Subject: A drone for washing façades

Hello,

We clean the outsides of tall buildings. Rope teams and lifts are slow and risky, so we want a battery-powered washing drone, fed with water through a hose from our pump on the ground. We expect to buy 100 a year. This is a premium working tool: reliability comes before price, but we don't want to pay for show.

Take-off mass, with the hose it lifts and the water in it, must stay within 25 kg. It should lift 9 kg of hose and water and hover dry for 32 minutes on a charge. If one motor stops, it should still come down under control.

The pump gives up to 276 bar for washing, or 42 litres a minute at low pressure for soft washing. Our hose ends in a 3/8 inch quick socket, our fittings have G3/8 threads, and our nozzles have 1/4 inch quick plugs. The heaviest hose pulls on the inlet with 108 N. The nozzle must sit at least 500 mm ahead of the rotor tips. Pilots do bump walls: the spray end must survive 330 N pushed straight back and a 40 N knock from the side.

The drone should hold its distance from walls ahead and beside it, and give the pilot a camera view. It works outdoors, wet with its own spray and cleaning agents.

One person must be able to pack it by hand, without tools. With the spray end off, it has to fit a 700 mm cube in our vans. Nothing heavy may drop on fingers while it is being packed, and it must be plain to see whether everything is locked before flight. Batteries are changed on site, also without tools.

Regards,
Head of operations

## Design

## What 25 kg leaves us

With 9 kg of hose and water, the empty aircraft may weigh 16 kg. The load cases are:

- **Lift:** 25 kg is 245 N, or 61 N per arm with four arms. I size the arms for twice that, 123 N.
- **Jet:** a 1.1 mm orifice at 276 bar pushes back with 2 × 27.6 MPa × 0.95 mm² = 52 N and passes about 13 L/min.
- **Wall:** 330 N along the lance, or 40 N across its tip.
- **Hose:** 108 N down at the inlet.

## Layout

| Choice | Taken | Alternative and why it loses |
|---|---|---|
| Rotors | Eight 660 mm propellers in four coaxial pairs, 1,155 mm across the axes | Eight in a flat ring with the same 140 mm tip gaps need about 2,090 mm. Four single rotors leave nothing on an arm whose motor stops |
| Packing | Arms fold down beside the legs | Detachable arms mean parting five cables each, on a wet site |
| Batteries | One on each leg frame | Under the hub they would take the place of hose and lance |
| Lance | Fixed, 2° down | A tilting one needs a 276 bar swivel and a drive, and we are short of mass |

The fixed lance has a price. The whole aircraft pitches to hold the jet: sin θ = 52 / 177 N gives 17° at 18 kg, so the jet also points down.

## Lift and current

Two 22.2 V, 30 Ah packs in series hold 1,332 Wh. I estimate 96 A for a hover at 25 kg, or 533 W per motor. At 85% efficiency and about 3,200 rpm that is 1.35 N m, against 1.5 N m rated and 3 N m peak. The lance's weight brings the front motors to about 1.43 N m, too near the rating to pass on an estimate, and at the present 27 kg to 1.56. The mass must come down and their heat be tested. The motors drive directly, so there is no reducer to wear.

Each motor shaft runs in two sealed 698 bearings. A solid shim takes the thrust and a wave washer preloads the pair; they change places in the lower motors, where thrust acts the other way along the shaft.

Each speed controller has its own 30 A fuse. A 150 A fuse links the packs.

## An arm that locks itself

At 385 mm, 123 N makes 47 N m at the hinge. The 35 × 1 mm tube (883 mm³) sees 40 N m where it leaves the knuckle, or 45 MPa. Lift presses the knuckle's flange on the hinge block's cheeks, 36 to 49 mm above the pivot, so the lock does not carry it.

The lock is a forked hook on the tube's inner end. It snaps round a fixed pin, and a spring of about 49 N draws its 8° wedge tight. Pushing the arm in 8 mm frees it. On a raised arm, a bright collar stands 3 mm out of the boot only when the hook is home; a screwed collar could be left half tight and look closed.

The arm's weight makes about 5.1 N m. Two pads, spread by 650 N of disc springs 20 mm from the pivot, hold 2 × 650 × 0.3 × 0.020 = 7.8 N m, so with dry pads the arm stays where it is left.

Five cables pass the hinge through an 18 mm way. A coil in the tube stores 105 mm of slack; folding draws 60 mm.

## A lance that meets walls

An 8 × 1 mm tube carries the water. Alone it would buckle at about 49 N. A 20 × 2 mm aluminium jacket brings EI to 3.46 × 10⁸ N mm². Over the 1,159 mm beyond the clamp, π²EI/4L² = 636 N, 1.9 times the wall load with a rigid root.

The 40 N knock makes 44 N m where the coupling plug enters its socket. About three quarters of that reaches the plug's ball groove (109 mm³): some 300 MPa. Stainless 316 yields at 205, which a knock of about 27 N would reach, so the plug is ordered in 17-4PH stainless steel, aged to H1150, which yields at 725. The feed pipe is closer to its limit: at the clamp it takes 46 N m on 275 mm³, or 169 MPa against 205; with 276 bar inside, the equivalent stress is 179.

The hose hangs on a stainless elbow, whose shoulder puts 108 N on 67 mm² of its nylon holder, or 1.6 MPa. The inlet plug ends about 350 mm above the ground, which leaves room for the hose to bend.

## Keeping spray out

Foam gaskets are squeezed from 2 to 1.4 mm. The nylon walls stand on silicone in a 1.5 mm rebate, which lets them move on the aluminium. The hub has a membrane vent and a one-way drain. Motors are left open so that they drain and cool. Three sealed radars watch the walls ahead and at the sides.

## Materials and processes at 100 a year

Carbon laminate would be lighter, but our shop does not work it. Loaded plates and tubes are therefore aluminium, which accounts for about 1 kg of the 2.3 kg we are overweight.

| Pieces | Material | Process | What it asks |
|---|---|---|---|
| Hub plates | 6061-T6 | Laser | Flat, with pressed-in nuts |
| Trays, rear brace, bar brackets | 5052-H32 | Laser, bent | Bend radius of one thickness |
| Hinge blocks, knuckles, pods | 6061-T6 | Milled | Pivot bores reamed in jigs |
| Arm roots | 7075-T6 | Turned, milled | Hooks cut from the side |
| Motor bases and bells | 6061-T6 | Turned, milled | Seats true to the bore |
| Arms, legs, skids, jacket | 6061-T6 | Sawn tube | Cross holes only |
| Walls, covers, tees, clamps | PA12 | Powder printed | No tooling |
| Boots, 400 a year | PA6-GF30 | Moulded | Draft; no slides |
| Side braces, radar bars | Phenolic laminate | Routed | Flat |
| Elbow, water tubes, lance ends | Stainless 316 | Turned or sawn | Weldable tubes and ends |

Motor kits, controllers, propellers, bearings, batteries, radars, hose fittings and all electronics but the power board are bought.

## Assembly and service

Motors go on their pod halves, and the halves close round the arm tubes; brakes and hinge blocks follow. Arms, spacers and water path go on the bottom plate, then the leg frames, boards and walls. The top plate closes the hub. The lance, propellers and batteries come last.

In service, a strap and a keyed plug free each battery, and a quick coupling frees the lance. A hatch opens over the fuse and power board.

## Check against the brief

The model that follows still lacks the changes asked for below for take-off mass, balance, the arm brake, the lance coupling, the feed pipe's wall and the coating of bare aluminium. They must be made before its release.

| Target | Verdict |
|---|---|
| 25 kg with 9 kg of hose and water | **Missed.** The parts add up to about 18.3 kg, not 16. Only 6.7 kg remains; with 9 kg it takes off at about 27 kg. The hub plates and tubes must be bought in carbon laminate, with bonded nuts and insulated from the aluminium, at a higher price, but they weigh only about 2.3 kg and that saves about 1 kg. The other 1.3 kg, and what the arm ratchets add, must come out of the milled parts and trays; how is still open |
| 32 min dry hover | **Missed** at 18.3 kg by the estimate, which must be tested. 1,332 Wh gives 32 min at 2.5 kW, to empty, but scaling from 96 A gives about 30 min at 18.3 kg. At 25 kg expect 19 min. An empty aircraft of 16 kg would draw 96 × (16 / 25)^1.5 = 49 A and hover for 37 min to empty, so this target hangs on the mass. Landing after 32 min would leave 13% in the packs, if the measured current bears out the estimate |
| One motor stopped | To be tested, and doubtful at 25 kg. The remaining rotor must lift 61 N, which asks for up to 12 × 2^1.5 = 34 A through a 30 A fuse; at 18.3 kg it is about 21 A. At 25 kg the flight controller must therefore be set to shift load to the other diagonal pair of arms: with 45 N left on it, the rotor draws 12 × (45 / 30.6)^1.5 = 21 A. That takes 1.35 × 45 / 30.6 = 2.0 N m, above the rated 1.5, so the motor's heat on the way down must be tested |
| 276 bar | Met, but the quick couplings are rated at just 276 bar, with nothing in hand, so a relief valve at the pump must cut off surges. 99 MPa in the water tubes, 79 MPa in the elbow's neck; yield 205 |
| 42 L/min soft wash | To be tested, with a wide nozzle at about 25 bar |
| 108 N at the inlet | Met: 1.6 MPa on the holder, whose nylon yields above 40 |
| Nozzle 500 mm ahead of rotor tips | Met: about 600 mm |
| 330 N on the nozzle | To be tested on the carbon plate and jacket, which must be as stiff as the aluminium ones: 636 N with a rigid root, but the 2 mm bottom plate gives |
| 40 N knock | Met: some 300 MPa in the coupling plug's groove, yield 725; 179 MPa in the feed pipe at the clamp under pressure, yield 205. If the knock acts downward with the lance's weight, the pipe sees about 195; to cover that with a margin, its wall must grow |
| 700 mm cube | Met: about 630 × 600 × 595 mm |
| Folding by hand, no drop, visible lock | Folding met: about 60 N against the spring, 34 N to raise an arm. Visible lock met on the arms, by 3 mm of collar; the lance coupling still needs a mark that shows only when it is locked. No drop **missed**. The brake holds 7.8 against 5.1 N m at a friction of 0.3; to be tested wet. Soapy pads at 0.1 would hold only 2.6 N m, so a ratchet must back up the brake, for some extra mass; it may let the arm down only while a hand, clear of the arm's path, holds it open. Its teeth, pawl and release are still to be worked out |
| Battery change without tools | Met: one strap and one plug each |
| Wall distance, camera | Equipment fitted; control to be tested |
| Wet use, cleaning agents | To be tested. Bleach attacks bare aluminium, so the buyer must name the agents and the bare pieces need a coating that bears them |
| Hose, fitting and nozzle connections | Met: 3/8 inch plug, G3/8 inlet, 1/4 inch nozzle socket |
| Price | Not costed |

One more weakness: the lance pulls the centre of mass about 34 mm forward when dry, so the front rotors carry some 54% of the weight. The landing gear and its batteries sit 12 mm aft to counter this, but that wins back only about 5 mm. The packs must go further aft or the lance get lighter; how far is still to be worked out.

design.py (build123d, millimetres) builds the pieces and their assembly, and ends with product, the parts list, where each made piece names the folder of its shop programs. Its other words: bodies: what moves as one, the first standing still; joins: how the copies of a body hold; joints: a tree, each at 0 in the pose drawn; stops: copies that meet at the end of a range; springs: their two ends; cables: drawn only; order: each copy with the way it comes from, and how far; show: about six seconds of the product at work; carries: the load of its use; yearly: how many are made in a year; spec: the ratings, loads, sizes and flows of such a product; drives: what moves each axis; tools: tool points with their payload; balances: it walks, flies, swims or balances. Part 1 of 3:

FILE: design.py
"""Tethered power washing drone: coaxial X8 with push-and-fold arms, a battery on each leg frame and a fixed lance."""
from math import asin, atan, cos, degrees, pi, radians, sin, tan

from build123d import *


CLEAR = {2.5: 2.9, 3: 3.4, 4: 4.5, 8: 9}  # clearance holes
PITCH = {2.5: 0.45, 3: 0.5, 4: 0.7, 5: 0.8, 8: 1.25}
PILOT, FIT = 2.3, 0.3  # hole for a 2.9 tapping screw; play of printed pieces
GLUE, TUBE_PLAY = 0.1, 0.3  # play of a turned seat that is bonded; of a seat on or in raw tube
G14, G38, PIPE_PITCH = 13.16, 16.66, 1.337  # ISO 228 G1/4 and G3/8
STUD, SEAL_T, SEAL_D, HEX = 12, 2, {G14: 20.6, G38: 23.8}, {G14: 19, G38: 22}  # ISO 1179 stud ends: each collar is tightened on a bonded seal
PIPE_GRIP = STUD - SEAL_T
CLINCH_HOLE, CLINCH_M4_HOLE, PANEL_THREAD = 4.2, 5.4, 12  # self-clinching M3 and M4; sockets, vent, drain, button and camera are M12 x 1.5
PANEL_HOLE = PANEL_THREAD + FIT

PLATE, SHEET, BEND_R = 2, 1.2, 1.2
BELLY, HUB_H = 450, 65
FLOOR = BELLY + PLATE
ROOF = FLOOR + HUB_H
DECK = ROOF + SHEET
CORNER_W, CORNER_R, WALL, WALL_LIP = 116, 6, 2, 6
SEALANT = 1.5  # rebate under the walls: its bead lets the nylon move on the aluminium
SPACER_D, SPACER_RING, TAP_DEPTH, DRILL_DEPTH = 8, 13, 9, 12
SIDE_SPACER, END_SPACER, TAIL_SPACER, MANIFOLD_BOLT = (152, 75), (76, 205), (0, 196), 15
NOSE_Y, NOSE_W, NOSE_H, NOSE_CUT, NOSE_WALL = -228, 146, 63, 16, 3
FACE_W, FACE_H, FACE_T, FACE_Z = 140, 58, 2, 487
LAMP_X, LAMP_D, LAMP_THREAD, BEZEL_D, BEZEL_T, TAIL_X = 49, 23, 10, 31, 1, 30
FACE_SCREWS = [(-63, 23), (63, 23), (-30, -22), (30, -22)]
COVER_BASE = [(-80, 112, 212, 17, 0), (-86, 104, 188, 15, 42)]  # y, width, length, chamfer, height
COVER_DOME = [(-122, 96, 106, 38, 40), (-122, 94, 102, 37, 75)]  # y, width, length, corner, height
COVER_WALL, COVER_RIM, EAR_T, GASKET, GASKET_FREE = 1.6, 4, 2.5, 1.4, 2
COVER_SCREWS, COVER_EAR, COVER_FOOT = [(x, y) for x in (-64, 64) for y in (-150, -10)], 13, 7
HATCH, HATCH_Y, HATCH_R, HATCH_RIM, HATCH_H, HATCH_EAR = (118, 124), 111, 8, 5, 4, 9  # opening over the fuse, the board and its plugs
WALL_H = HUB_H - GASKET  # a foam gasket closes the rest

# Electronics
BOARD_Y, BOARD_W, BOARD_L, BOARD_T, BOARD_HOLE, STANDOFF = 126, 120, 112, 1.6, (55, 43), 8
BOARD_Z, BOARD_R, BOARD_SCREW_HOLE = BELLY + STANDOFF, 4, 3.2
INLET_X, INLET_Y, INLET_HOLE, XT60_PITCH = 9, (-48, -34), 5.3, 7.2  # a two-hole lug on two screw terminals for each pole
OUTLETS = [(side * x, y) for side, y in ((-1, -50), (1, -50), (1, -33), (-1, -33)) for x in (25, 42.5)]  # one for each speed controller
ARM_SIGNALS = [(-53, -8), (53, -8), (53, 4), (-53, 4)]
PLUGS = {"left radar": (-53, 18), "right radar": (53, 18), "front radar": (53, 31), "lamps": (-53, 31), "computer": (-41, 49), "motors": (-19, 49),
         "controller": (10, 49), "radio": (33, 49), "button": (44, 49), "sensor": (0, -14)}
COMPUTER_Y, COMPUTER_HOLES = -110, (58, 49)
CONTROLLER_Y, CONTROLLER, DAMPER_GRID, DAMPER_H = -58, (44, 64, 22), (32, 50), 8
ANTENNA_Y, POST_H, POST_X, DECK_HOLE_Y, DECK_HOLE_D = -123, 50, 26, -116, 16
BEACON_Y, MODULE_HOLES = -158, 24
SENSOR, SENSOR_AT, FUSE, FUSE_AT = (34, 18, 20), (76, -55), (56, 22, 14), (0, 55)
SOCKET_AT, SOCKET, SOCKET_HOLES, POLE = (112, -48), (14, 30), 40, 7
BULKHEADS, DRAIN_AT = {"left radar": (-76, -78), "right radar": (76, -78), "front radar": (76, -100), "radio": (22, 194)}, (40, -190)
BULKHEAD_IN, BULKHEAD_OUT, BULKHEAD_PLUG = 10, 3, 28

# Arm. Its frame: x outward along the tube, origin on the tube's axis over the pivot
HINGE_AT, HEADING, DIHEDRAL, ARM = (117, 164), 40, 6, 385
TUBE_D, TUBE_WALL, TUBE_END = 35, 1, 339
PIVOT_UP, PIVOT_DROP, PIN_D, FOLD = 10.5, 27, 6, 90
PUSH, TAKE_UP = 8, 1.5  # the push that frees the hook; what the spring has left to take up play and wear
KNUCKLE_W, KNUCKLE_TOP, KNUCKLE_UNDER, KNUCKLE_FRONT, KNUCKLE_END, LUG = 42, 22, 22, 17, 62, 7
BUSH_D, BUSH_L, BUSH_FLANGE, BUSH_BORE, OVERSIZE, TIGHT = 8, 8, 0.9, 6.1, 0.04, 0.03  # bushes are sold oversize for an H7 hole; press of the pins
GUIDE_BORE, KNUCKLE_BORE, GUIDE_L, KNUCKLE_WAY = 35.16, 39, 14, 37  # the tube slides in two bushes, 55 apart, each against a shoulder
HEEL_END, HEEL_H, HEEL_CHAMFER, BRAKE_X = -26.5, 13, 3, -20
BRAKE_D, BRAKE_BORE, BRAKE_SPRING, BRAKE_LEAD = 10, 10.2, 12.8, 1.5  # 2 x 650 N x 0.3 x 20 mm = 7.8 N m; the arm's weight makes 5.1
CATCH = (-34, -15)  # the pin that the root hooks round
ROOT_FLANGE_D, ROOT_FLANGE, ROOT_END, ROOT_WEB, ROOT_BORE, CABLE_WAY = 41, 3, 102, 0, 30.5, 18  # an XT60 plug passes the way
FORK_W, FORK_GAP, FORK_TOP, FORK_UNDER, FORK_SWING, FORK_FILLET = 28, 15, 1, -29, 53.5, 2.6
LIP_TIP, LIP_NOSE, WEDGE, RAMP, THROAT_END, THROAT_TOP = -31, 1, 8, 49, -39.5, -11.3  # the ramp snaps the hook over its pin, the wedge draws the knuckle onto its stop
BLOCK_W, BLOCK_IN, BLOCK_NARROW, BLOCK_NARROW_IN, BLOCK_STEP, BLOCK_WALL = 51, 44.2, 35, 29, -27.3, 2.5
BLOCK_BOSS, BLOCK_RIB_X, BLOCK_LUG, PIVOT_PIN_L = 9, -12, 15, 50
SPRING_L, SPRING_FREE, SPRING_D, SPRING_WIRE, COLLAR_D, COLLAR_L = 31, 65, 41.5, 2.5, 42, 8
KEY_X, KEY_HOLE = KNUCKLE_END + SPRING_L + COLLAR_L / 2, 3.2
MARK_D, MARK, MARK_PLAY = 38, 3, 0.8  # the collar's bright end stands out of the boot only when the hook is home
BOOT_ROWS = [(0, 116, 74, 8), (22, 114, 72, 10), (58, 65, 63, 24)]  # x, width, height, corner
BOOT_D, BOOT_END, BOOT_WALL, BOOT_GAP, BOOT_RELIEF, BOOT_DRAFT = 62, 110, 1.5, 0.6, 17, 0.6
BOOT_BOSS, BOOT_PILOT, BOOT_GRID, KEY_RIBS, EAR = 6, 12, (90, 13), 7.2, (100, 22, 4)
CORNER = (PIVOT_DROP - KNUCKLE_UNDER + PIVOT_UP * sin(radians(DIHEDRAL))) / cos(radians(DIHEDRAL))  # the plate's edge stops the folded arm
ON_PIVOT = Rot(0, -DIHEDRAL, 0) * Pos(0, 0, PIVOT_DROP)
BOOT_MOUTH, BOOT_PIVOT = Plane(ON_PIVOT.inverse() * Pos(CORNER + BOOT_GAP, 0, 0) * Rot(0, 90, 0)), ON_PIVOT.inverse() * Rot(90, 0, 0)
CATCH_AT = (ON_PIVOT * Pos(CATCH[0], 0, CATCH[1])).position
ROOT_FACE, STOP_X, STOP_FOOT = -LUG - TAKE_UP, KNUCKLE_FRONT - EAR[2], 9  # lift presses the knuckle's flange on the block's cheeks, from this height up
BLOCK_BACK, BLOCK_FRONT = -FORK_SWING, (ON_PIVOT * Pos(STOP_X, 0, STOP_FOOT)).position.X  # the back wall stops the pushed arm
BLOCK_SCREWS = [(BLOCK_RIB_X, side * (BLOCK_IN + BLOCK_BOSS) / 2) for side in (1, -1)] + [(BLOCK_BACK - BLOCK_BOSS / 2, 0)]
BRAKE_Z, BRAKE_L = HEEL_H / 2 - PIVOT_DROP - LUG, (BLOCK_IN - BRAKE_SPRING) / 2
BLOCK_CABLE_Z, CABLE_BUSH_D, ROOT_BUSH_L = 22, CABLE_WAY + 1.2, 9
ARM_CORES = [(d, 3.1 * sin(radians(72 * k)), 3.1 * cos(radians(72 * k))) for k, d in enumerate((3, 3.5, 3.5, 3.5, 3.5))]  # diameter, across, up: signal and two pairs
COIL_X, COIL_R, COIL_PITCH, COIL_TURNS = 65, 10, 60, 4  # 105 mm of slack in the tube; folding draws 60

# Motor pod
POD_D, POD_H, POD_WALL = 98, 26, 1.5
POD_FLOOR, POD_PAD, POD_PAD_D, POD_RIB, ESC_RIB = 1, 3.6, 48, 3, 7  # six ribs carry the motor's pad
NECK_X, NECK_W, STUB_D, STUB_END, BAND_D, BAND, COVE, CLAMP_GAP = -53, 50, 40, -108, 49, (-74, -90), 4, 0.3
CLAMP_X, CLAMP_Y, CLAMP_SEAT, TIP_X, TIP_W, TIP_H, VENT = (-78, -86), 20.6, 5.5, 55, 11, 5, (5, 6)
CLOCK_X, CLOCK_SEAT, HEAD_SEAT = -82, 24, 6  # the screw that pins each half to the tube
ESC, ESC_HOLES, ESC_EAR, PHASE_X, PHASE_D, DRAIN_X, COUNTERSINK = (30, 52, 13), 62, 2.5, 34, 8, -42, 9.2
PHASE_SOCKETS, PHASE_Z = (0, 7, -7), 12.5

# Motor. Its frame: z from the pod's face
MOTOR_D, MOTOR_PCD, FOOT_H, FOOT_W, DISC, SKIRT_TOP, SKIRT = 89, 36, 13, 10, 1.2, 24, 1.2
BEARING, RETAINER = (8, 19, 6), 0.03  # 698-2RS; play for its retaining compound, also at the magnet ring
SHIM = 0.5  # a solid shim takes the thrust and a wave washer sits at the other bearing; they change places in the lower motors
BEARING_Z, POST_D, POST_SHOULDER, POST_BORE, RECESS_D = (9, 43.5), 23, 25, 17, 20
STATOR_D, STATOR_Z, STACK, SLOTS, POLES, AIR_GAP = 79.5, 31, 10, 24, 28, 0.5
YOKE_BORE, YOKE, TOOTH, TOOTH_TIP, END_TURNS = 60, 2, 3.4, 1.2, 2
RING_D, RING_WALL, RING_Z = 86.5, 1, (25, 50)
BELL_Z, BELL_DISC, SEAT_Z, SEAT_D, BELL_HUB, WINDOW_R = (47, 59), 2, 62, 33, 11, (20, 38)
PROP_HOLES, PROP_PILOT, PILOT_H, SHAFT_TAP, BELL_BORE = 24, 11, 3, 5, 7.97
PROP_D, PROP_PITCH, PROP_PLATE, ROOT_T, BLADE_PIVOT, BLADE_ROOT, PROP_BOSS = 660, 216, 3.5, 9, 28, 11, 16.5  # 26 x 8.5 inches
PROP_TOP = SEAT_Z + 2 * PROP_PLATE + ROOT_T
BLADE_START, CHORDS = 40, [19, 28, 43, 53, 57, 57, 55, 52, 48, 44, 39, 34, 29, 23, 13]  # at even steps to the tip
BLADE_FOLD = 180 - degrees(asin((PROP_BOSS + BLADE_ROOT) / BLADE_PIVOT))
PHASES = [98, 96, 122, 92, 90, 128, 178, 20]  # upper and lower rotor of each arm, from the arm's line

# Landing gear. Its frame: z up the legs from the skid's axis, x outward
TRACK, SKID_Z, GEAR_Y, LEG_Y, SPLAY = 526, 17, 12, 108, 20
LEG_D, LEG_WALL, LEG_FOOT, SADDLE = 28, 1, 14, 2
LEG_TOP = (BELLY - SKID_Z) / cos(radians(SPLAY))
PLUG_D, PLUG_HEAD, PLUG_L, PLUG_BORE, PLUG_PLAY = 35, 14, 66, 23, TUBE_PLAY
BOLT_SLEEVE_D, BOLT_HOLE = 6, 6.1  # each leg bolt clamps a sleeve, not the thin tube
SKID_D, SKID_L, GRIP_D, GRIP_BORE, GRIP_Y, CAP_D, CAP_L, CAP_END = 22, 546, 33, 21, (128, 261), 34, 16, 4
TEE_D, TEE_FLATS, TEE_H, TEE_RING, TEE_L, TEE_BOLT = 32.5, 33, 60, 30, 36, 42
RACK_X = -LEG_D / 2 - SADDLE
RACK_W, TRAY_Z, TRAY_BOLTS, WAIST_Y, WAIST_Z, TRAY_SLOT = 240, (88, 354), (104, 336), -50, (172, 322), (85, 225, 150, 8)
SHELF_Z, SHELF_W, SHELF_X, SHELF_LIP, RELIEF, SHELF_SLOT = 104, 130, 76, 13, 2, (6, 120)
BUMPER_GRID, BUMPER_Z, BUMPER_HOLE = (76, 90), 245, 4
BATTERY, STRAP_W, STRAP_T = (66, 100, 248), 25, 1.2
PAD, PAD_T, PAD_IN, TAB_X, TAB_R = (50, 100), 2, 30, (8, 40), 4  # foam under the battery; the tabs that stop it sliding
PACK_X, PACK_Z, TAB_Y = RACK_X + PAD_T, SHELF_Z + PAD_T, BATTERY[1] / 2 + PAD_T
BRACE_T, BRACE_Z, BRACE_BOLTS, CROSS_Z, CROSS_Y, CROSS_FLANGE, CROSS_T = 2, (358, 414), (368, 404), (344, 414), 91, 27, 2
SLEEVE_Z, SLEEVE_L, SLEEVE_X, SLEEVE_Y, SLEEVE_BOLT, SLEEVE_SEAT = 255, 142, (-10, 20), (-24, 46), 46, RACK_X + TEE_FLATS
BRACKET_L, BRACKET_Y, BRACKET_X, BAR_X, BAR_Z, BAR_W, BAR_T = 110, 9, -36, -29, 33, 12, 3
RADAR, RADAR_HOLES, RADAR_FLANGE, RADAR_LID, GLAND_L = (104, 28, 96), 130, 3, 8, 8
SIDE_RADAR, SIDE_RADAR_Y, SIDE_RADAR_HOLES = (17, 60, 104), 16, (30, 35)
RADIO, RADIO_Z, RADIO_HOLES = (70, 22, 44), 362, 50

# Water path. Its frame: z along the lance from the hub's axis
MANIFOLD_W, MANIFOLD_H, FLUTE, FLUTE_W, FLUTE_R, PORT_DROP = 42, 55, 3, 23, 5.5, 18
MANIFOLD_D, MANIFOLD_Z, NECK_D, PORT_FLAT, PORT_OPENING = 26, (-5, -45), 24, 7.5, 22.6  # all that the water wets is stainless steel
RISER_D, RISER_Y, TAP_DRILL, PORT_DEPTH = 6.5, 3.5, {G14: 11.8, G38: 15.5}, 14.5
DROOP, FEED_D, FEED_WALL, FEED_END, COUPLING_L = 2, 16, 2, 225, 72
COLLAR, WELD_SOCKET, WELD_SOCKET_D = 7, 9, 20
CLAMP_Z, CLAMP_W, CLAMP_L, CLAMP_BOLT, CAP_H = 178, 42, 26, 15, 13
FEED_Z, END_Z = (PORT_FLAT - PIPE_GRIP, FEED_END), (FEED_END + COUPLING_L - 2 * PIPE_GRIP, 1255)
END_L, END_D, END_RELIEF, WELD_PLAY, WELD_BEVEL = 49, 24, (14.6, 3), 0.2, 1.2
END_MOUTH, END_HOLLOW = (13.5, 32), (11, 16)  # diameter, floor: the land is thick at the collar and thin at its tip
LANCE_D, LANCE_WALL, JACKET_D, JACKET_WALL, NOZZLE_TIP = 8, 1, 20, 2, 1350  # the tube inside bears the 276 bar; the jacket's wall keeps the lance from buckling
ORIFICE = 1.1  # 13 litres a minute at 276 bar push back with 52 N, which 17 degrees of pitch balance at 18 kg; 42 litres take a wide soft-wash nozzle at 25 bar

CUT = Mode.SUBTRACT

# Frames
QUARTERS = {"front left": (-1, -1), "front right": (1, -1), "rear right": (1, 1), "rear left": (-1, 1)}
CORNERS = [Pos(x * HINGE_AT[0], y * HINGE_AT[1], FLOOR + PIVOT_UP) * Rot(0, 0, y * (90 - x * (90 - HEADING))) for x, y in QUARTERS.values()]
ARMS = [corner * ON_PIVOT for corner in CORNERS]
PODS = [arm * Pos(ARM, 0, 0) * Rot(flip, 0, 0) for arm in ARMS for flip in (0, 180)]
MOTORS = [pod * Pos(0, 0, POD_H) for pod in PODS]
ROTORS = [motor * Rot(0, 0, -PHASES[k] if k % 2 else PHASES[k]) for k, motor in enumerate(MOTORS)]
DISCS = [rotor * Pos(0, 0, (SEAT_Z + PROP_TOP) / 2) * Rot(180 * (k % 2), 0, 0) for k, rotor in enumerate(ROTORS)]
BLADES = [[disc * Rot(0, 0, turn) * Pos(BLADE_PIVOT, 0, 0) for turn in (0, 180)] for disc in DISCS]
SPIN = [-1, 1, 1, -1, -1, 1, 1, -1]  # 1: anticlockwise from above
GEARS = [Pos(side * TRACK / 2, GEAR_Y, SKID_Z) * Rot(0, 0, 90 - 90 * side) * Rot(0, -SPLAY, 0) for side in (1, -1)]  # right, left
FRONT_LEGS = [GEARS[0] * Pos(0, -LEG_Y, 0), GEARS[1] * Pos(0, LEG_Y, 0)]
REAR_LEGS = [GEARS[0] * Pos(0, LEG_Y, 0), GEARS[1] * Pos(0, -LEG_Y, 0)]
LEGS = FRONT_LEGS + REAR_LEGS
SLEEVES = [leg * Pos(0, 0, SLEEVE_Z) * Rot(flip, 0, 0) for leg, flip in zip(FRONT_LEGS, (0, 180))]
LANCE = Pos(0, 0, BELLY - PORT_DROP) * Rot(90 + DROOP, 0, 0)
FACE = Pos(0, NOSE_Y, FACE_Z) * Rot(90, 0, 0)
OUT, IN, FLIP = Rot(0, 90, 0), Rot(0, -90, 0), Rot(180, 0, 0)  # turn z to +x, -x and -z
FORWARD, AFT = Rot(90, 0, 0), Rot(-90, 0, 0)  # and to -y and +y


def at(frame, x=0, y=0, z=0):
    return tuple((frame * Pos(x, y, z)).position)


def way(frame, x=0, y=0, z=0):
    return tuple((Vector(at(frame, x, y, z)) - frame.position).normalized())


def grid(w, l, x=0, y=0):
    return [(x + i * w / 2, y + j * l / 2) for i in (-1, 1) for j in (-1, 1)]


HUB_POINTS = [at(corner, CORNER, side * CORNER_W / 2)[:2] for corner in CORNERS for side in (-1, 1)]
TAIL_Y = max(y for x, y in HUB_POINTS)
TAIL = Pos(0, TAIL_Y, FACE_Z) * Rot(-90, 0, 0)
WALL_SPACERS = grid(*(2 * v for v in SIDE_SPACER)) + grid(*(2 * v for v in END_SPACER))
CORE_SPACERS = grid(2 * MANIFOLD_BOLT, 2 * MANIFOLD_BOLT)
PLATE_SCREWS = [at(corner, *spot)[:2] for corner in CORNERS for spot in BLOCK_SCREWS] + WALL_SPACERS + [TAIL_SPACER]
HATCH_SCREWS = ([(side * (HATCH[0] / 2 + HATCH_EAR), HATCH_Y + y) for side in (-1, 1) for y in (-50, 0, 50)]
                + [(0, HATCH_Y + side * (HATCH[1] / 2 + HATCH_EAR)) for side in (-1, 1)])
BUMPERS = grid(*BUMPER_GRID, y=BUMPER_Z)
LEG_SCREWS = [at(leg, z=LEG_TOP)[:2] for leg in LEGS]
BOARD_SCREWS = grid(*(2 * v for v in BOARD_HOLE), y=BOARD_Y)
COMPUTER_SCREWS = grid(*COMPUTER_HOLES, y=COMPUTER_Y)
SOCKETS = [(side * SOCKET_AT[0], SOCKET_AT[1]) for side in (1, -1)]
SOCKET_SCREWS = [(x, y + side * SOCKET_HOLES / 2) for x, y in SOCKETS for side in (-1, 1)]
MODULE_SCREWS = [(x + side * MODULE_HOLES / 2, y) for x, y in (SENSOR_AT, FUSE_AT) for side in (-1, 1)]
MODULE_TAPS = [(side * MODULE_HOLES / 2, 0) for side in (-1, 1)]
BEACON_SCREWS = [(x, BEACON_Y) for x, y in MODULE_TAPS]
DAMPERS = grid(*DAMPER_GRID, y=CONTROLLER_Y)
POSTS = [(side * POST_X, ANTENNA_Y) for side in (-1, 1)]
CLAMP_AT = at(LANCE, z=CLAMP_Z)
CLAMP_SCREWS = [(side * CLAMP_BOLT, CLAMP_AT[1]) for side in (-1, 1)]
BOOT_SCREWS = grid(*BOOT_GRID)
MOTOR_SCREWS = [at(Rot(0, 0, 45 + 90 * k), MOTOR_PCD / 2)[:2] for k in range(4)]
BAR_ENDS = [at(SLEEVES[0], BAR_X, BRACKET_Y, z) for z in (BAR_Z, -BAR_Z)]  # upper, lower
RADAR_AT = (0, BAR_ENDS[0][1] - BAR_T, (BAR_ENDS[0][2] + BAR_ENDS[1][2]) / 2)
RADAR_RISE = BAR_ENDS[0][2] - BAR_ENDS[1][2]
CROSS_X = RACK_X - BRACE_T
LEG_BOLTS = (TEE_BOLT, *TRAY_BOLTS, *BRACE_BOLTS)
SLEEVE_BOLTS = (SLEEVE_Z - SLEEVE_BOLT, SLEEVE_Z + SLEEVE_BOLT)


# Features that many pieces use
def outline(points, plane=Plane.XY, radius=0):
    """A closed sketch through (u, v) or (u, v, corner radius)."""
    with BuildSketch(plane) as sketch:
        Polygon(*[p[:2] for p in points], align=None)
        for p in points:
            if r := p[2] if len(p) > 2 else radius:
                fillet(sketch.vertices().sort_by_distance((*p[:2], 0))[0], r)
    return sketch.sketch


def rounded(w, l, r, plane=Plane.XY, centre=(0, 0)):
    with BuildSketch(plane) as sketch:
        with Locations(centre):
            RectangleRounded(w, l, r)
    return sketch.sketch


def turn(points, frame=Location(), mode=Mode.ADD):
    """Revolves (radius, z) about the frame's z."""
    revolve(frame * outline(points, Plane.XZ), Axis(at(frame), way(frame, z=1)), mode=mode)


def rod(d, z0, z1, frame=Location(), mode=Mode.ADD):
    with Locations(frame * Pos(0, 0, (z0 + z1) / 2)):
        Cylinder(d / 2, abs(z1 - z0), mode=mode)


def block(x, y, z, mode=Mode.ADD):
    with Locations((sum(x) / 2, sum(y) / 2, sum(z) / 2)):
        Box(abs(x[1] - x[0]), abs(y[1] - y[0]), abs(z[1] - z[0]), mode=mode)


def holes(d, spots, z0, z1, frame=Location()):
    for spot in spots:
        rod(d, z0, z1, frame * Pos(*spot), CUT)


def drilled(d, depth, frame):
    """A blind hole along the frame's -z, with the drill's point."""
    turn([(0, 1), (d / 2, 1), (d / 2, -depth), (0, -depth - d / 2 / tan(radians(59)))], frame, CUT)


def tapped(d, frame, depth=TAP_DEPTH, drill=DRILL_DEPTH):
    drilled(d - PITCH[d], drill, frame)
    rod(d, -depth, 1, frame, CUT)


def hexagon(across, z0, z1):
    with BuildSketch(Plane.XY.offset(z0)) as sketch:
        RegularPolygon(across / 2, 6, major_radius=False)
    extrude(sketch.sketch, z1 - z0)


def tube(d, wall, z0, z1):
    rod(d, z0, z1)
    rod(d - 2 * wall, z0, z1, mode=CUT)


def windows(count, spoke, turned, z):
    with BuildSketch(Plane.XY.offset(z)) as sketch:
        Circle(WINDOW_R[1])
        Circle(WINDOW_R[0], mode=CUT)
        with PolarLocations(WINDOW_R[1], count, turned):
            Rectangle(2 * WINDOW_R[1], spoke, mode=CUT)
        fillet(sketch.vertices(), 3.5)
    return sketch.sketch


def angle_section(x, y, x_end, y_end, plane, t=SHEET):
    """Sheet bent square at a radius of one thickness: the inside corner at (x, y), the legs' ends at x_end and y_end."""
    i, j = (t if x_end < x else -t), (t if y_end < y else -t)
    return outline([(x, y, t), (x_end, y), (x_end, y + j), (x + i, y + j, 2 * t), (x + i, y_end), (x, y_end)], plane)


# Hub
def hub_outline(inset=0):
    with BuildSketch() as sketch:
        add(outline(HUB_POINTS, radius=CORNER_R + 1))
        if inset:
            offset(amount=-inset)
    return sketch.sketch


def hatch_outline(out=0, z=0):
    return rounded(HATCH[0] + 2 * out, HATCH[1] + 2 * out, HATCH_R + out, Plane.XY.offset(z), (0, HATCH_Y))


def make_bottom_plate():
    with BuildPart() as part:
        extrude(hub_outline(), PLATE)
        holes(CLEAR[4], PLATE_SCREWS + CORE_SPACERS, 0, PLATE)
        holes(CLINCH_M4_HOLE, CLAMP_SCREWS, 0, PLATE)
        holes(CLEAR[8], LEG_SCREWS, 0, PLATE)
        holes(CLINCH_HOLE, BOARD_SCREWS + COMPUTER_SCREWS, 0, PLATE)
        holes(CLEAR[3], SOCKET_SCREWS + MODULE_SCREWS, 0, PLATE)
        holes(PANEL_HOLE, [*BULKHEADS.values(), DRAIN_AT], 0, PLATE)
        for spot in SOCKETS:
            extrude(rounded(SOCKET[0] + 2 * FIT, SOCKET[1] + 2 * FIT, 3, centre=spot), PLATE, mode=CUT)
    return part.part


def make_top_plate():
    with BuildPart() as part:
        extrude(hub_outline(), SHEET)
        extrude(hatch_outline(), SHEET, mode=CUT)
        holes(CLEAR[4], PLATE_SCREWS + CORE_SPACERS, 0, SHEET)
        holes(CLINCH_HOLE, COVER_SCREWS + HATCH_SCREWS, 0, SHEET)
        holes(CLEAR[3], DAMPERS + POSTS + BEACON_SCREWS, 0, SHEET)
        holes(DECK_HOLE_D, [(0, DECK_HOLE_Y)], 0, SHEET)
    return part.part


def make_hub_spacer():
    r = SPACER_D / 2
    with BuildPart() as part:
        turn([(0, 0), (r - 0.5, 0), (r, 0.5), (r, HUB_H - 0.5), (r - 0.5, HUB_H), (0, HUB_H)])
        tapped(4, Pos(0, 0, HUB_H))
        tapped(4, FLIP)
    return part.part


def hub_wall(facing, spacers):
    """The wall between two hinge blocks, with its lips, its sleeves for the spacers and a rebate for the sealant."""
    with BuildPart() as part:
        extrude(hub_outline(), WALL_H)
        extrude(Pos(0, 0, SEALANT + WALL) * hub_outline(WALL), WALL_H - SEALANT - 2 * WALL, mode=CUT)
        extrude(hub_outline(WALL_LIP), HUB_H, mode=CUT)
        with Locations(*CORNERS), Locations((0, 0, -FLOOR)):
            Box(2 * BLOCK_W, BLOCK_W + FIT, 4 * HUB_H, mode=CUT)
        add(part.solids().sort_by(Axis((0, 0, 0), facing))[-1], mode=Mode.REPLACE)
        for spot in spacers:
            rod(SPACER_RING, 0, WALL_H, Pos(*spot))
        holes(SPACER_D + FIT, spacers, 0, HUB_H)
        extrude(hub_outline(WALL), SEALANT, mode=CUT)
    return part.part


def make_side_wall():
    return hub_wall((1, 0, 0), WALL_SPACERS[2:4])


def make_tail_wall():
    with BuildPart() as part:
        add(hub_wall((0, 1, 0), WALL_SPACERS[5::2]))
        holes(PANEL_HOLE, [(-TAIL_X, 0), (TAIL_X, 0)], -WALL, 1, Pos(0, 0, -FLOOR) * TAIL)
    return part.part


def wall_gasket(wall):
    with BuildPart() as part:
        extrude(Pos(0, 0, -WALL_H) * wall.faces().sort_by(Axis.Z)[-1], GASKET_FREE)
    return part.part


def make_side_gasket():
    return wall_gasket(make_side_wall())


def make_end_gasket():
    return wall_gasket(make_tail_wall())


def shield(w, top, bottom, cut, r):
    return outline([(-w / 2, top, r), (-w / 2, bottom + cut, 2 * r), (cut - w / 2, bottom, 2 * r), (w / 2 - cut, bottom, 2 * r), (w / 2, bottom + cut, 2 * r), (w / 2, top, r)])


def make_nose():
    face, top, depth = Pos(0, 0, -FLOOR) * FACE, ROOF - FACE_Z, -NOSE_Y - TAIL_Y
    with BuildPart() as part:
        add(hub_wall((0, -1, 0), WALL_SPACERS[4::2]))
        extrude(face * shield(NOSE_W, top, top - NOSE_H, NOSE_CUT, 4), depth + 1, dir=(0, 1, 0))
        extrude(Pos(0, 0, WALL_H) * hub_outline(), GASKET, mode=CUT)
        extrude(face * Pos(0, 0, -NOSE_WALL) * shield(NOSE_W - 4 * WALL, top - WALL - GASKET, top - NOSE_H + WALL, NOSE_CUT - 1, 3), depth, dir=(0, 1, 0), mode=CUT)
        for spot in FACE_SCREWS:
            rod(7, -12, -1, face * Pos(*spot))
        holes(PILOT, FACE_SCREWS, -10, 0, face)
        holes(LAMP_THREAD + FIT, [(-LAMP_X, 0), (LAMP_X, 0)], -NOSE_WALL, 0, face)
        holes(PANEL_HOLE, [(0, 0)], -NOSE_WALL, 0, face)
    return part.part


def make_face_plate():
    with BuildPart() as part:
        extrude(shield(FACE_W, FACE_H / 2, -FACE_H / 2, NOSE_CUT - 1, 4), FACE_T, dir=(0, 0, 1))
        holes(CLEAR[3], FACE_SCREWS, 0, FACE_T)
        holes(LAMP_THREAD + FIT, [(-LAMP_X, 0), (LAMP_X, 0)], 0, FACE_T)
        holes(PANEL_HOLE, [(0, 0)], 0, FACE_T)
    return part.part


def cover_section(row, out=0, drop=0):
    """A level of the cover's low tier, with its chamfered corners."""
    y, w, l, cut, z = row
    w, l, cut = w / 2 + out, l / 2 + out, cut + out * (2 - 2 ** 0.5)
    half = [(w - cut, y - l), (w, y - l + cut), (w, y + l - cut), (w - cut, y + l)]
    return outline(half + [(-x, y) for x, y in reversed(half)], Plane.XY.offset(z - drop), 3 + out)


def cover_rim():
    with BuildSketch() as sketch:
        add(cover_section(COVER_BASE[0], COVER_RIM))
        add(cover_section(COVER_BASE[0], -COVER_WALL), mode=CUT)
    return sketch.sketch


def ears(spots, height):
    for spot in spots:
        rod(COVER_EAR, 0, height, Pos(*spot))
        rod(COVER_FOOT, -GASKET, 0, Pos(*spot))  # stops the screw at the gasket's squeeze
    holes(CLEAR[3], spots, -GASKET, height)


def make_top_cover():
    t = COVER_WALL
    with BuildPart() as part:
        loft([cover_section(row) for row in COVER_BASE])
        loft([rounded(w, l, r, Plane.XY.offset(z), (0, y)) for y, w, l, r, z in COVER_DOME])
        fillet(part.faces().sort_by(Axis.Z)[-1].edges(), 3)
        loft([cover_section(row, -t, t + 0.4) for row in COVER_BASE], mode=CUT)
        loft([rounded(w - 2 * t, l - 2 * t, r - t, Plane.XY.offset(z - t - 0.4), (0, y)) for y, w, l, r, z in COVER_DOME], mode=CUT)
        extrude(cover_rim(), EAR_T)
        ears(COVER_SCREWS, EAR_T)
    return part.part


def make_hatch():
    with BuildPart() as part:
        extrude(hatch_outline(HATCH_RIM), HATCH_H)
        with BuildSketch(Pos(0, HATCH_Y, 0)), GridLocations(HATCH[0] / 3, HATCH[1] / 3, 3, 3):
            RectangleRounded(HATCH[0] / 3 - COVER_WALL, HATCH[1] / 3 - COVER_WALL, HATCH_R)  # fields between ribs
        extrude(amount=HATCH_H - COVER_WALL, mode=CUT)
        ears(HATCH_SCREWS, HATCH_H)
    return part.part


def make_hatch_gasket():
    with BuildPart() as part:
        extrude(hatch_outline(HATCH_RIM), GASKET_FREE)
        extrude(hatch_outline(), GASKET_FREE, mode=CUT)
    return part.part


def make_cover_gasket():
    with BuildPart() as part:
        extrude(cover_rim(), GASKET_FREE)
    return part.part


def make_power_board():
    with BuildPart() as part:
        extrude(rounded(BOARD_W, BOARD_L, BOARD_R), BOARD_T)
        holes(BOARD_SCREW_HOLE, grid(*(2 * v for v in BOARD_HOLE)), 0, BOARD_T)
        holes(INLET_HOLE, [(side * INLET_X, y) for side in (-1, 1) for y in INLET_Y], 0, BOARD_T)
    return part.part


# Folding arm
def block_side():
    """(x, z) of the block's front edge: upright, then leaning back with the knuckle's flange."""
    low, high, knee = -PIVOT_UP, HUB_H - PIVOT_UP, at(ON_PIVOT, STOP_X, 0, STOP_FOOT)[2]
    return [(BLOCK_FRONT, low), (BLOCK_FRONT, knee), (BLOCK_FRONT - (high - knee) * tan(radians(DIHEDRAL)), high)]


def make_hinge_block():
    """A clevis between the plates: its cheeks take the pivot, the brake pads and the lift."""
    low, high, step = -PIVOT_UP, HUB_H - PIVOT_UP, BLOCK_STEP - BLOCK_WALL

    def across(width):
        return -width / 2, width / 2

    with BuildPart() as part:
        extrude(outline([(step, low), *block_side(), (step, high)], Plane.XZ), BLOCK_W / 2, both=True)
        block((BLOCK_BACK - BLOCK_WALL, step), across(BLOCK_NARROW), (low, high))
        block((BLOCK_RIB_X - BLOCK_BOSS / 2, BLOCK_RIB_X + BLOCK_BOSS / 2), across(BLOCK_IN + 2 * BLOCK_BOSS), (low, high))
        for z in (low, high - BLOCK_LUG):
            block((BLOCK_BACK - BLOCK_BOSS, BLOCK_BACK), across(BLOCK_BOSS), (z, z + BLOCK_LUG))
        block((BLOCK_STEP, BLOCK_FRONT), across(BLOCK_IN), (low, high), CUT)
        block((BLOCK_BACK, BLOCK_FRONT), across(BLOCK_NARROW_IN), (low, high), CUT)
        holes(PIN_D - TIGHT, [(0, 0), (CATCH_AT.X, CATCH_AT.Z)], *across(BLOCK_W), FORWARD)
        rod(CABLE_WAY, BLOCK_BACK - BLOCK_WALL, BLOCK_BACK, Pos(0, 0, BLOCK_CABLE_Z) * OUT, CUT)
        for spot in BLOCK_SCREWS:
            tapped(4, Pos(*spot, high))
            tapped(4, Pos(*spot, low) * FLIP)
    return part.part


def make_knuckle():
    """A sleeve for the tube's two bushes, on a lug with the pivot and a heel with the brake."""
    w, foot, r = KNUCKLE_W / 2, -PIVOT_DROP - LUG, KNUCKLE_BORE / 2
    x, y, cheek, c = EAR[0] / 2, EAR[1] / 2, BLOCK_W / 2, HEEL_CHAMFER
    ear = [(w, -KNUCKLE_UNDER), (w, -y, 7.5), (x, -y, 5), (x, y, 5), (cheek, y, 7.5), (cheek, KNUCKLE_TOP, 3)]
    heel = [(-LUG, foot), (-LUG, foot + HEEL_H), (HEEL_END + c, foot + HEEL_H), (HEEL_END, foot + HEEL_H - c), (HEEL_END, foot + c), (HEEL_END + c, foot)]
    with BuildPart() as part:
        rod(KNUCKLE_W, -LUG, KNUCKLE_END, OUT)
        block((-LUG, STOP_X), (-w, w), (foot, 0))
        block((LUG, STOP_X), (-w, w), (foot, -KNUCKLE_UNDER), CUT)
        extrude(outline(ear + [(-p[0], *p[1:]) for p in reversed(ear)], Plane.YZ.offset(STOP_X)), EAR[2], dir=(1, 0, 0))
        extrude(outline(heel, Plane.XZ), w, both=True)
        rod(KNUCKLE_WAY, -LUG, KNUCKLE_END, OUT, CUT)
        for mouth in (Pos(-LUG, 0, 0) * OUT, Pos(KNUCKLE_END, 0, 0) * IN):
            turn([(0, 0), (r + 0.4, 0), (r, 0.4), (r, GUIDE_L), (0, GUIDE_L)], mouth, CUT)
        holes(CLEAR[3], [(-z, y) for y, z in BOOT_SCREWS], STOP_X, KNUCKLE_FRONT, OUT)
        holes(BUSH_D, [(0, -PIVOT_DROP)], -w, w, FORWARD)
        holes(BRAKE_BORE, [(BRAKE_X, BRAKE_Z)], -w, w, FORWARD)
    return part.part


def make_brake_pad():
    r = BRAKE_D / 2
    return turned_part([(0, 0), (r, 0), (r, BRAKE_L - BRAKE_LEAD), (r - BRAKE_LEAD, BRAKE_L), (0, BRAKE_L)])


def hook():
    """A prong of the fork, seen from the side. Its back is an arc about the pivot of the pushed arm."""
    back, r = ROOT_FACE - ROOT_FLANGE, PIN_D / 2

    def wedge(x):
        return CATCH[1] - r / cos(radians(WEDGE)) - (x - CATCH[0]) * tan(radians(WEDGE))

    nose = wedge(LIP_TIP) - LIP_NOSE
    with BuildSketch() as sketch:
        add(outline([(back, FORK_TOP), (-FORK_SWING, FORK_TOP), (-FORK_SWING, FORK_UNDER), (LIP_TIP - (nose - FORK_UNDER) / tan(radians(RAMP)), FORK_UNDER), (LIP_TIP, nose),
                     (LIP_TIP, wedge(LIP_TIP), 0.6), (THROAT_END, wedge(THROAT_END), r), (THROAT_END, THROAT_TOP, r), (back, THROAT_TOP)]))
        with Locations((PUSH, -PIVOT_DROP)):
            Circle(FORK_SWING, mode=Mode.INTERSECT)
    return sketch.sketch


def make_arm_root():
    """A spigot bonded in the tube, and a fork whose two prongs hook round the catch pin."""
    r, back = TUBE_D / 2 - TUBE_WALL - TUBE_PLAY / 2, ROOT_FACE - ROOT_FLANGE
    with BuildPart() as part:
        turn([(CABLE_WAY / 2, back), (ROOT_FLANGE_D / 2, back), (ROOT_FLANGE_D / 2, ROOT_FACE), (r, ROOT_FACE), (r, ROOT_END - 0.4), (r - 0.4, ROOT_END),
              (ROOT_BORE / 2, ROOT_END), (ROOT_BORE / 2, ROOT_WEB), (CABLE_WAY / 2, ROOT_WEB)], OUT)
        for y in (FORK_GAP / 2, -FORK_W / 2):
            extrude(Plane.XZ.offset(-y) * hook(), (FORK_W - FORK_GAP) / 2, dir=(0, 1, 0))
        fillet([e for e in part.edges().filter_by(Axis.Y) if abs(e.center().X - back) + abs(e.center().Z - THROAT_TOP) < 0.01], FORK_FILLET)
        holes(KEY_HOLE, [(KEY_X, 0)], 0, TUBE_D)
    return part.part


def make_arm_tube():
    with BuildPart() as part:
        rod(TUBE_D, ROOT_FACE, TUBE_END, OUT)
        rod(TUBE_D - 2 * TUBE_WALL, ROOT_FACE, TUBE_END, OUT, CUT)
        holes(KEY_HOLE, [(KEY_X, 0)], 0, TUBE_D)
        holes(KEY_HOLE, [(ARM + CLOCK_X, 0)], -TUBE_D, TUBE_D)
    return part.part


def collar_profile():
    """(radius, z) of the outside, from the bright end to the spring's seat."""
    half, end = COLLAR_L / 2, BOOT_END + MARK - KEY_X
    return [(MARK_D / 2 - 0.5, end), (MARK_D / 2, end - 0.5), (MARK_D / 2, half), (COLLAR_D / 2, half), (COLLAR_D / 2, -half)]


def make_spring_collar():
    r, outside = (TUBE_D + TUBE_PLAY) / 2, collar_profile()
    with BuildPart() as part:
        turn([(r, outside[0][1]), *outside, (r + 0.4, -COLLAR_L / 2), (r, 0.4 - COLLAR_L / 2)])
        rod(3, 0, COLLAR_D, IN, CUT)
    return part.part


def make_lock_spring():
    with BuildPart() as part:
        tube(SPRING_D, SPRING_WIRE, 0, SPRING_L)
    return part.part


def boot_skin(t=0):
    """The boot's outside, or its inside for a wall of t."""
    waist, r = BOOT_ROWS[-1][0], BOOT_D / 2 - t
    with BuildPart() as part:
        loft([rounded(w - 2.4 * t, h - 2 * t, corner - t, Plane.YZ.offset(min(x, waist - t))) for x, w, h, corner in BOOT_ROWS], ruled=True)
        turn([(0, waist - 2 * t), (r, waist - 2 * t), (r - (BOOT_END - waist) * tan(radians(BOOT_DRAFT)), BOOT_END - 1.4 * t, 4 - t), (0, BOOT_END - 1.4 * t)], OUT)
        split(bisect_by=BOOT_MOUTH)
    return part.part


def make_boot():
    """The cover that folds with the knuckle; its two ribs key the tube against turning."""
    slope, start = tan(radians(BOOT_DRAFT)), KEY_X - PUSH - 5
    with BuildPart() as inside:
        for y, z in BOOT_SCREWS:
            turn([(0, KNUCKLE_FRONT), (BOOT_BOSS / 2, KNUCKLE_FRONT), (BOOT_BOSS / 2 + 40 * slope, KNUCKLE_FRONT + 40), (0, KNUCKLE_FRONT + 40)], Pos(0, y, z) * OUT)
        for y in (-KEY_RIBS / 2, KEY_RIBS / 2):
            ends = [(x, 1 + 2 * (x - start) * slope, COLLAR_D / 2 + 0.8 - (x - start) * slope) for x in (start, BOOT_END - 1)]
            loft([outline([(y - w / 2, low), (y + w / 2, low), (y + w / 2, BOOT_D), (y - w / 2, BOOT_D)], Plane.YZ.offset(x)) for x, w, low in ends])
        add(boot_skin(BOOT_WALL / 2), mode=Mode.INTERSECT)
    with BuildPart() as part:
        add(boot_skin())
        add(boot_skin(BOOT_WALL), mode=CUT)
        add(inside.part)
        rod(2 * BOOT_RELIEF, -CORNER_W, CORNER_W, BOOT_PIVOT, CUT)
        rod(MARK_D + MARK_PLAY, BOOT_END - 5, BOOT_END, OUT, CUT)
        for y, z in BOOT_SCREWS:
            turn([(0, KNUCKLE_FRONT), (PILOT / 2 + 0.1, KNUCKLE_FRONT), (PILOT / 2 - 0.05, KNUCKLE_FRONT + BOOT_PILOT), (0, KNUCKLE_FRONT + BOOT_PILOT)], Pos(0, y, z) * OUT, CUT)
    return part.part


def stub_profile():
    """(radius, x, corner radius) of the pod's clamp, from its neck to its mouth."""
    r, band = STUB_D / 2, BAND_D / 2
    return [(band, NECK_X), (r, NECK_X, COVE), (r, BAND[0], COVE), (band, BAND[0]), (band, BAND[1]), (r, BAND[1], COVE), (r, STUB_END)]


def pod_pockets():
    """The fields of the floor between its ribs."""
    with BuildSketch() as sketch:
        Circle(POD_D / 2 - POD_WALL)
        Circle(POD_PAD_D / 2, mode=CUT)
        for turned, width in ((30, POD_RIB), (90, ESC_RIB), (150, POD_RIB)):
            Rectangle(POD_D, width, rotation=turned, mode=CUT)
        fillet([v for v in sketch.vertices() if abs(v.Y) > 0.01], 5.5)
    return sketch.sketch


def make_pod_half():
    """Two of these close round the arm; each carries a motor outside and its controller inside."""
    pad, floor = POD_H - POD_PAD, POD_H - POD_FLOOR
    with BuildPart() as part:
        turn([(0, NECK_X + 1), (BAND_D / 2, NECK_X + 1), *stub_profile(), (0, STUB_END)], OUT)
        block((STUB_END, 0), (-POD_D, POD_D), (-POD_D, CLAMP_GAP), CUT)
        with BuildSketch() as plan:
            Circle(POD_D / 2)
            with Locations((NECK_X / 2, 0)):
                Rectangle(-NECK_X, NECK_W)
            fillet([v for v in plan.vertices() if NECK_X < v.X < 0], 6)
        extrude(amount=POD_H)
        with BuildSketch() as tip:
            Circle(POD_D / 2)
            with Locations((TIP_X / 2, 0)):
                SlotCenterToCenter(TIP_X, TIP_W)
            fillet([v for v in tip.vertices() if 0 < v.X < POD_D / 2], 5.5)
        extrude(amount=TIP_H)
        rod(POD_D - 2 * POD_WALL, 0, pad, mode=CUT)
        extrude(Pos(0, 0, pad) * pod_pockets(), floor - pad, dir=(0, 0, 1), mode=CUT)
        rod(TUBE_D, STUB_END, -POD_PAD_D / 2 - 10, OUT, CUT)
        block((-VENT[0] / 2, VENT[0] / 2), (-POD_D, POD_D), (0, VENT[1]), CUT)
        for spot in MOTOR_SCREWS:
            turn([(0, pad), (COUNTERSINK / 2, pad), (CLEAR[4] / 2, pad + (COUNTERSINK - CLEAR[4]) / 2), (CLEAR[4] / 2, POD_H), (0, POD_H)], Pos(*spot), CUT)
        holes(3, [(0, -ESC_HOLES / 2), (0, ESC_HOLES / 2), (CLOCK_X, 0), *((x, -CLAMP_Y) for x in CLAMP_X)], 0, POD_H)
        holes(HEAD_SEAT, [(CLOCK_X, 0)], CLOCK_SEAT, POD_H)
        holes(PHASE_D, [(PHASE_X, 0)], pad, POD_H)
        holes(CLEAR[3], [(TIP_X, 0), (DRAIN_X, 0), *((x, CLAMP_Y) for x in CLAMP_X)], 0, POD_H)
        with BuildSketch(Plane.XY.offset(CLAMP_SEAT)):
            with Locations(*[(x, CLAMP_Y + HEAD_SEAT / 2) for x in CLAMP_X]):
                SlotCenterToCenter(HEAD_SEAT, HEAD_SEAT, rotation=90)
        extrude(amount=POD_H, mode=CUT)
    return part.part


# Motor and propeller
def base_profile():
    """(radius, z) of the bore, from the foot up."""
    low, high = BEARING_Z
    seat, top = (BEARING[1] + RETAINER) / 2, high + BEARING[2]
    return [(RECESS_D / 2, 0), (RECESS_D / 2, low - 1), (seat, low - 0.5), (seat, low + BEARING[2]), (POST_BORE / 2, low + BEARING[2]), (POST_BORE / 2, high), (seat, high), (seat, top - 0.4), (seat + 0.4, top)]


def make_motor_base():
    r, post, top = MOTOR_D / 2, POST_D / 2, BEARING_Z[1] + BEARING[2]
    with BuildPart() as part:
        turn([(0, FOOT_H), (r - 1, FOOT_H), (r, FOOT_H + 1), (r, SKIRT_TOP), (r - SKIRT, SKIRT_TOP), (r - SKIRT, FOOT_H + DISC), (POST_SHOULDER / 2, FOOT_H + DISC),
              (POST_SHOULDER / 2, STATOR_Z), (post, STATOR_Z), (post, top - 0.4), (post - 0.4, top), (0, top)])
        with BuildSketch() as foot:
            Circle(POST_SHOULDER / 2)
            for turned in (45, 135):
                SlotCenterToCenter(MOTOR_PCD, FOOT_W, rotation=turned)
            fillet([v for v in foot.vertices() if abs(Vector(v).length - POST_SHOULDER / 2) < 0.01 and abs(v.Y) > 0.01], 4.5)
        extrude(amount=FOOT_H)
        turn([(0, 0), *base_profile(), (0, top)], mode=CUT)
        extrude(windows(4, FOOT_W + 2, 45, FOOT_H), DISC + 1, mode=CUT)
        for spot in MOTOR_SCREWS:
            tapped(4, Pos(*spot) * FLIP)
    return part.part

def make_motor_bell():
    """With its shaft and magnet ring in, it is balanced to ISO 21940 G6.3 with epoxy putty under its top."""
    r, (low, top), seat, bore = MOTOR_D / 2, BELL_Z, (RING_D + RETAINER) / 2, BELL_BORE / 2
    with BuildPart() as part:
        turn([(bore, RING_Z[1]), (BELL_HUB / 2, RING_Z[1]), (BELL_HUB / 2, top - 5), (SEAT_D / 2, top - 5), (SEAT_D / 2, top - BELL_DISC), (seat - 0.8, top - BELL_DISC),
              (seat - 0.8, RING_Z[1]), (seat, RING_Z[1]), (seat, low), (r, low), (r, top - 1.5), (r - 1.5, top), (SEAT_D / 2, top), (SEAT_D / 2, SEAT_Z), (bore, SEAT_Z)])
        extrude(windows(6, 6, 0, top - BELL_DISC), BELL_DISC, mode=CUT)
        holes(4, [(0, -PROP_HOLES / 2), (0, PROP_HOLES / 2)], top - 5, SEAT_Z)
    return part.part


def make_motor_shaft():
    r, head, low = BEARING[0] / 2, PROP_PILOT / 2, BEARING_Z[0] - SHIM
    with BuildPart() as part:
        turn([(0, low), (r - 0.3, low), (r, low + 0.5), (r, SEAT_Z), (head, SEAT_Z), (head, SEAT_Z + PILOT_H - 0.5), (head - 0.5, SEAT_Z + PILOT_H), (0, SEAT_Z + PILOT_H)])
        tapped(SHAFT_TAP, Pos(0, 0, low) * FLIP)
    return part.part


def make_stator():
    """A thin ring of laminations, 88 g, with 50 g of copper, on an aluminium spider."""
    r, yoke = STATOR_D / 2, YOKE_BORE / 2 + YOKE
    slot = r - TOOTH_TIP - yoke
    with BuildPart() as part:
        with BuildSketch(Plane.XY.offset(STATOR_Z)):
            Circle(r)
            Circle(r - TOOTH_TIP, mode=CUT)
            with PolarLocations(r, SLOTS, 180 / SLOTS):
                Rectangle(4, 2.4, mode=CUT)
            with PolarLocations(yoke + slot / 2, SLOTS):
                Rectangle(slot + 1, TOOTH)
            Circle(yoke)
            Circle(YOKE_BORE / 2, mode=CUT)
            with PolarLocations(YOKE_BORE / 4 + 0.5, 6, 30):
                Rectangle(YOKE_BORE / 2, 1.5)
            Circle(POST_SHOULDER / 2 + 0.5)
            Circle((POST_D + GLUE / 2) / 2, mode=CUT)
        extrude(amount=STACK)
        with Locations((0, 0, STATOR_Z + STACK / 2)), PolarLocations(yoke + slot / 2, SLOTS):
            Box(slot - 0.6, TOOTH + 2 * END_TURNS, STACK + 2 * END_TURNS)  # coils
    return part.part


def make_magnet_ring():
    inner = STATOR_D / 2 + AIR_GAP
    with BuildPart() as part:
        tube(RING_D, RING_WALL, *RING_Z)
        with Locations((0, 0, STATOR_Z + STACK / 2)), PolarLocations(inner + 1.1, POLES):
            Box(2.2, 7, STACK + 1)
    return part.part


def make_propeller_hub():
    with BuildPart() as part:
        rod(2 * PROP_BOSS, SEAT_Z, PROP_TOP)
        for z in (SEAT_Z, PROP_TOP - PROP_PLATE):
            with BuildSketch(Plane.XY.offset(z)):
                SlotCenterToCenter(2 * BLADE_PIVOT, 2 * BLADE_ROOT)
            extrude(amount=PROP_PLATE)
        for side in (-1, 1):
            rod(5, SEAT_Z, PROP_TOP, Pos(side * BLADE_PIVOT, 0))
            turn([(0, PROP_TOP), (4.75, PROP_TOP), (4.75, PROP_TOP + 2.5, 2), (0, PROP_TOP + 2.5)], Pos(side * BLADE_PIVOT, 0))
        rod(PROP_PILOT + 0.05, SEAT_Z, SEAT_Z + PILOT_H + 1, mode=CUT)
        holes(CLEAR[4], [(0, -PROP_HOLES / 2), (0, PROP_HOLES / 2)], SEAT_Z, PROP_TOP)
        holes(7.4, [(0, -PROP_HOLES / 2), (0, PROP_HOLES / 2)], PROP_TOP - 3, PROP_TOP)
    return part.part


def blade_section(x, chord, thickness, angle, camber, hand):
    shape = [(0.4, 0), (0.33, 0.36), (0.1, 0.5), (-0.25, 0.36), (-0.52, 0.13), (-0.6, 0), (-0.52, -0.13), (-0.25, -0.36), (0.1, -0.5), (0.33, -0.36)]
    points = [Vector(0, u * chord, v * thickness + camber * chord * (0.25 - (u + 0.1) ** 2)).rotate(Axis.X, angle) for u, v in shape]
    return Face(Wire([Edge.make_spline([(x, hand * p.Y, p.Z) for p in points], periodic=True, parameters=list(range(len(shape) + 1)))]))


def make_blade(hand):
    """Along +x from its pivot; hand 1 lifts when it turns anticlockwise."""
    foils = []
    for k, chord in enumerate(CHORDS):
        part_way = k / (len(CHORDS) - 1)
        r, grown = BLADE_START + part_way * (PROP_D / 2 - BLADE_START), 1 - cos(min(k / 3, 1) * pi / 2) ** 2  # twist and camber grow out of the shank
        foils.append(blade_section(r - BLADE_PIVOT, chord, 7.5 - 6.3 * part_way, grown * degrees(atan(PROP_PITCH / (2 * pi * r))), 0.12 * grown, hand))
    with BuildPart() as part:
        loft(foils)
        with BuildSketch(Plane.XY.offset(-ROOT_T / 2)):
            Circle(BLADE_ROOT)
            Rectangle(BLADE_ROOT + 5, 2 * BLADE_ROOT, align=(Align.MIN, Align.CENTER))
            Circle(2.53, mode=CUT)
        extrude(amount=ROOT_T)
    return part.part


def make_speed_controller():
    pad = POD_H - POD_PAD
    with BuildPart() as part:
        extrude(rounded(*ESC[:2], 3, Plane.XY.offset(pad)), -ESC[2])
        extrude(rounded(10, ESC_HOLES + 8, 3, Plane.XY.offset(pad)), -ESC_EAR)
        holes(CLEAR[3], [(0, -ESC_HOLES / 2), (0, ESC_HOLES / 2)], 0, pad)
        for y in PHASE_SOCKETS:
            rod(5, 0, ESC[0] / 2 + 4, Pos(0, y, PHASE_Z) * OUT)  # sockets for the motor's bullet plugs
    return part.part


# Landing gear
def leg_tube(bolts):
    with BuildPart() as part:
        tube(LEG_D, LEG_WALL, LEG_FOOT, LEG_TOP - PLUG_HEAD)
        holes(BOLT_HOLE, [(-z, 0) for z in bolts], -LEG_D, LEG_D, OUT)
    return part.part


def make_front_leg():
    return leg_tube(LEG_BOLTS + SLEEVE_BOLTS)


def make_rear_leg():
    return leg_tube(LEG_BOLTS)


def plug_profile():
    r = LEG_D / 2 - LEG_WALL - PLUG_PLAY / 2
    return [(PLUG_D / 2, -PLUG_HEAD), (r, -PLUG_HEAD), (r, 0.6 - PLUG_L), (r - 0.6, -PLUG_L), (PLUG_BORE / 2, -PLUG_L), (PLUG_BORE / 2, -PLUG_HEAD - 1)]


def make_leg_plug():
    level = Rot(0, SPLAY, 0)
    with BuildPart() as part:
        turn([(0, PLUG_D / 2), (PLUG_D / 2, PLUG_D / 2), *plug_profile(), (0, -PLUG_HEAD - 1)])
        split(bisect_by=Plane(level), keep=Keep.BOTTOM)
        rod(8, -PLUG_HEAD - 4, 1, level, CUT)
        rod(BOLT_HOLE, -LEG_D, LEG_D, Pos(0, 0, BRACE_BOLTS[1] - LEG_TOP) * OUT, CUT)
    return part.part


def make_skid_tee():
    along = Rot(90, 0, 0)
    with BuildPart() as part:
        turn([(0, 0), (TEE_RING / 2 - 1, 0), (TEE_D / 2, LEG_FOOT), (TEE_D / 2, TEE_H - 1), (TEE_D / 2 - 1, TEE_H), (0, TEE_H)])
        turn([(0, -TEE_L / 2), (TEE_RING / 2, -TEE_L / 2, 1.5), (TEE_RING / 2, TEE_L / 2, 1.5), (0, TEE_L / 2)], along)
        for z in (0, TEE_BOLT):
            rod(11, -TEE_FLATS / 2, TEE_FLATS / 2, Pos(0, 0, z) * OUT)
        rod(LEG_D + FIT, LEG_FOOT, TEE_H, mode=CUT)
        rod(SKID_D + FIT, -TEE_L, TEE_L, along, CUT)
        holes(BOLT_SLEEVE_D + FIT, [(0, 0), (-TEE_BOLT, 0)], -TEE_D, TEE_D, OUT)
    return part.part


def make_skid():
    with BuildPart() as part:
        tube(SKID_D, LEG_WALL, -SKID_L / 2, SKID_L / 2)
        holes(BOLT_HOLE, [(-LEG_Y, 0), (LEG_Y, 0)], -SKID_D, SKID_D, OUT)
    return part.part


def make_skid_sleeve():
    with BuildPart() as part:
        tube(GRIP_D, (GRIP_D - GRIP_BORE) / 2, *GRIP_Y)
    return part.part


def make_skid_cap():
    end, r = SKID_L / 2, GRIP_BORE / 2
    with BuildPart() as part:
        turn([(0, end), (r, end), (r, end + CAP_END - CAP_L), (CAP_D / 2, end + CAP_END - CAP_L, 1), (CAP_D / 2, end + CAP_END, 3), (0, end + CAP_END)])
    return part.part


def tray_back():
    """(y, z, corner radius) of the right tray's back, from one side of the shelf round to the other."""
    w, notch, (slot, root) = RACK_W / 2, SHELF_W / 2, SHELF_SLOT
    rear = [(notch, SHELF_Z + BEND_R), (notch, root, 2.5), (notch + slot, root, 2.5), (notch + slot, TRAY_Z[0], 4), (w, TRAY_Z[0], 8)]
    waist = [(-w, WAIST_Z[1], 4), (WAIST_Y, WAIST_Z[1], 12), (WAIST_Y, WAIST_Z[0], 20), (-w, TRAY_BOLTS[0] + 20, 8)]
    return rear + [(w, TRAY_Z[1], 4), (-w, TRAY_Z[1], 4)] + waist + [(-p[0], *p[1:]) for p in reversed(rear)]
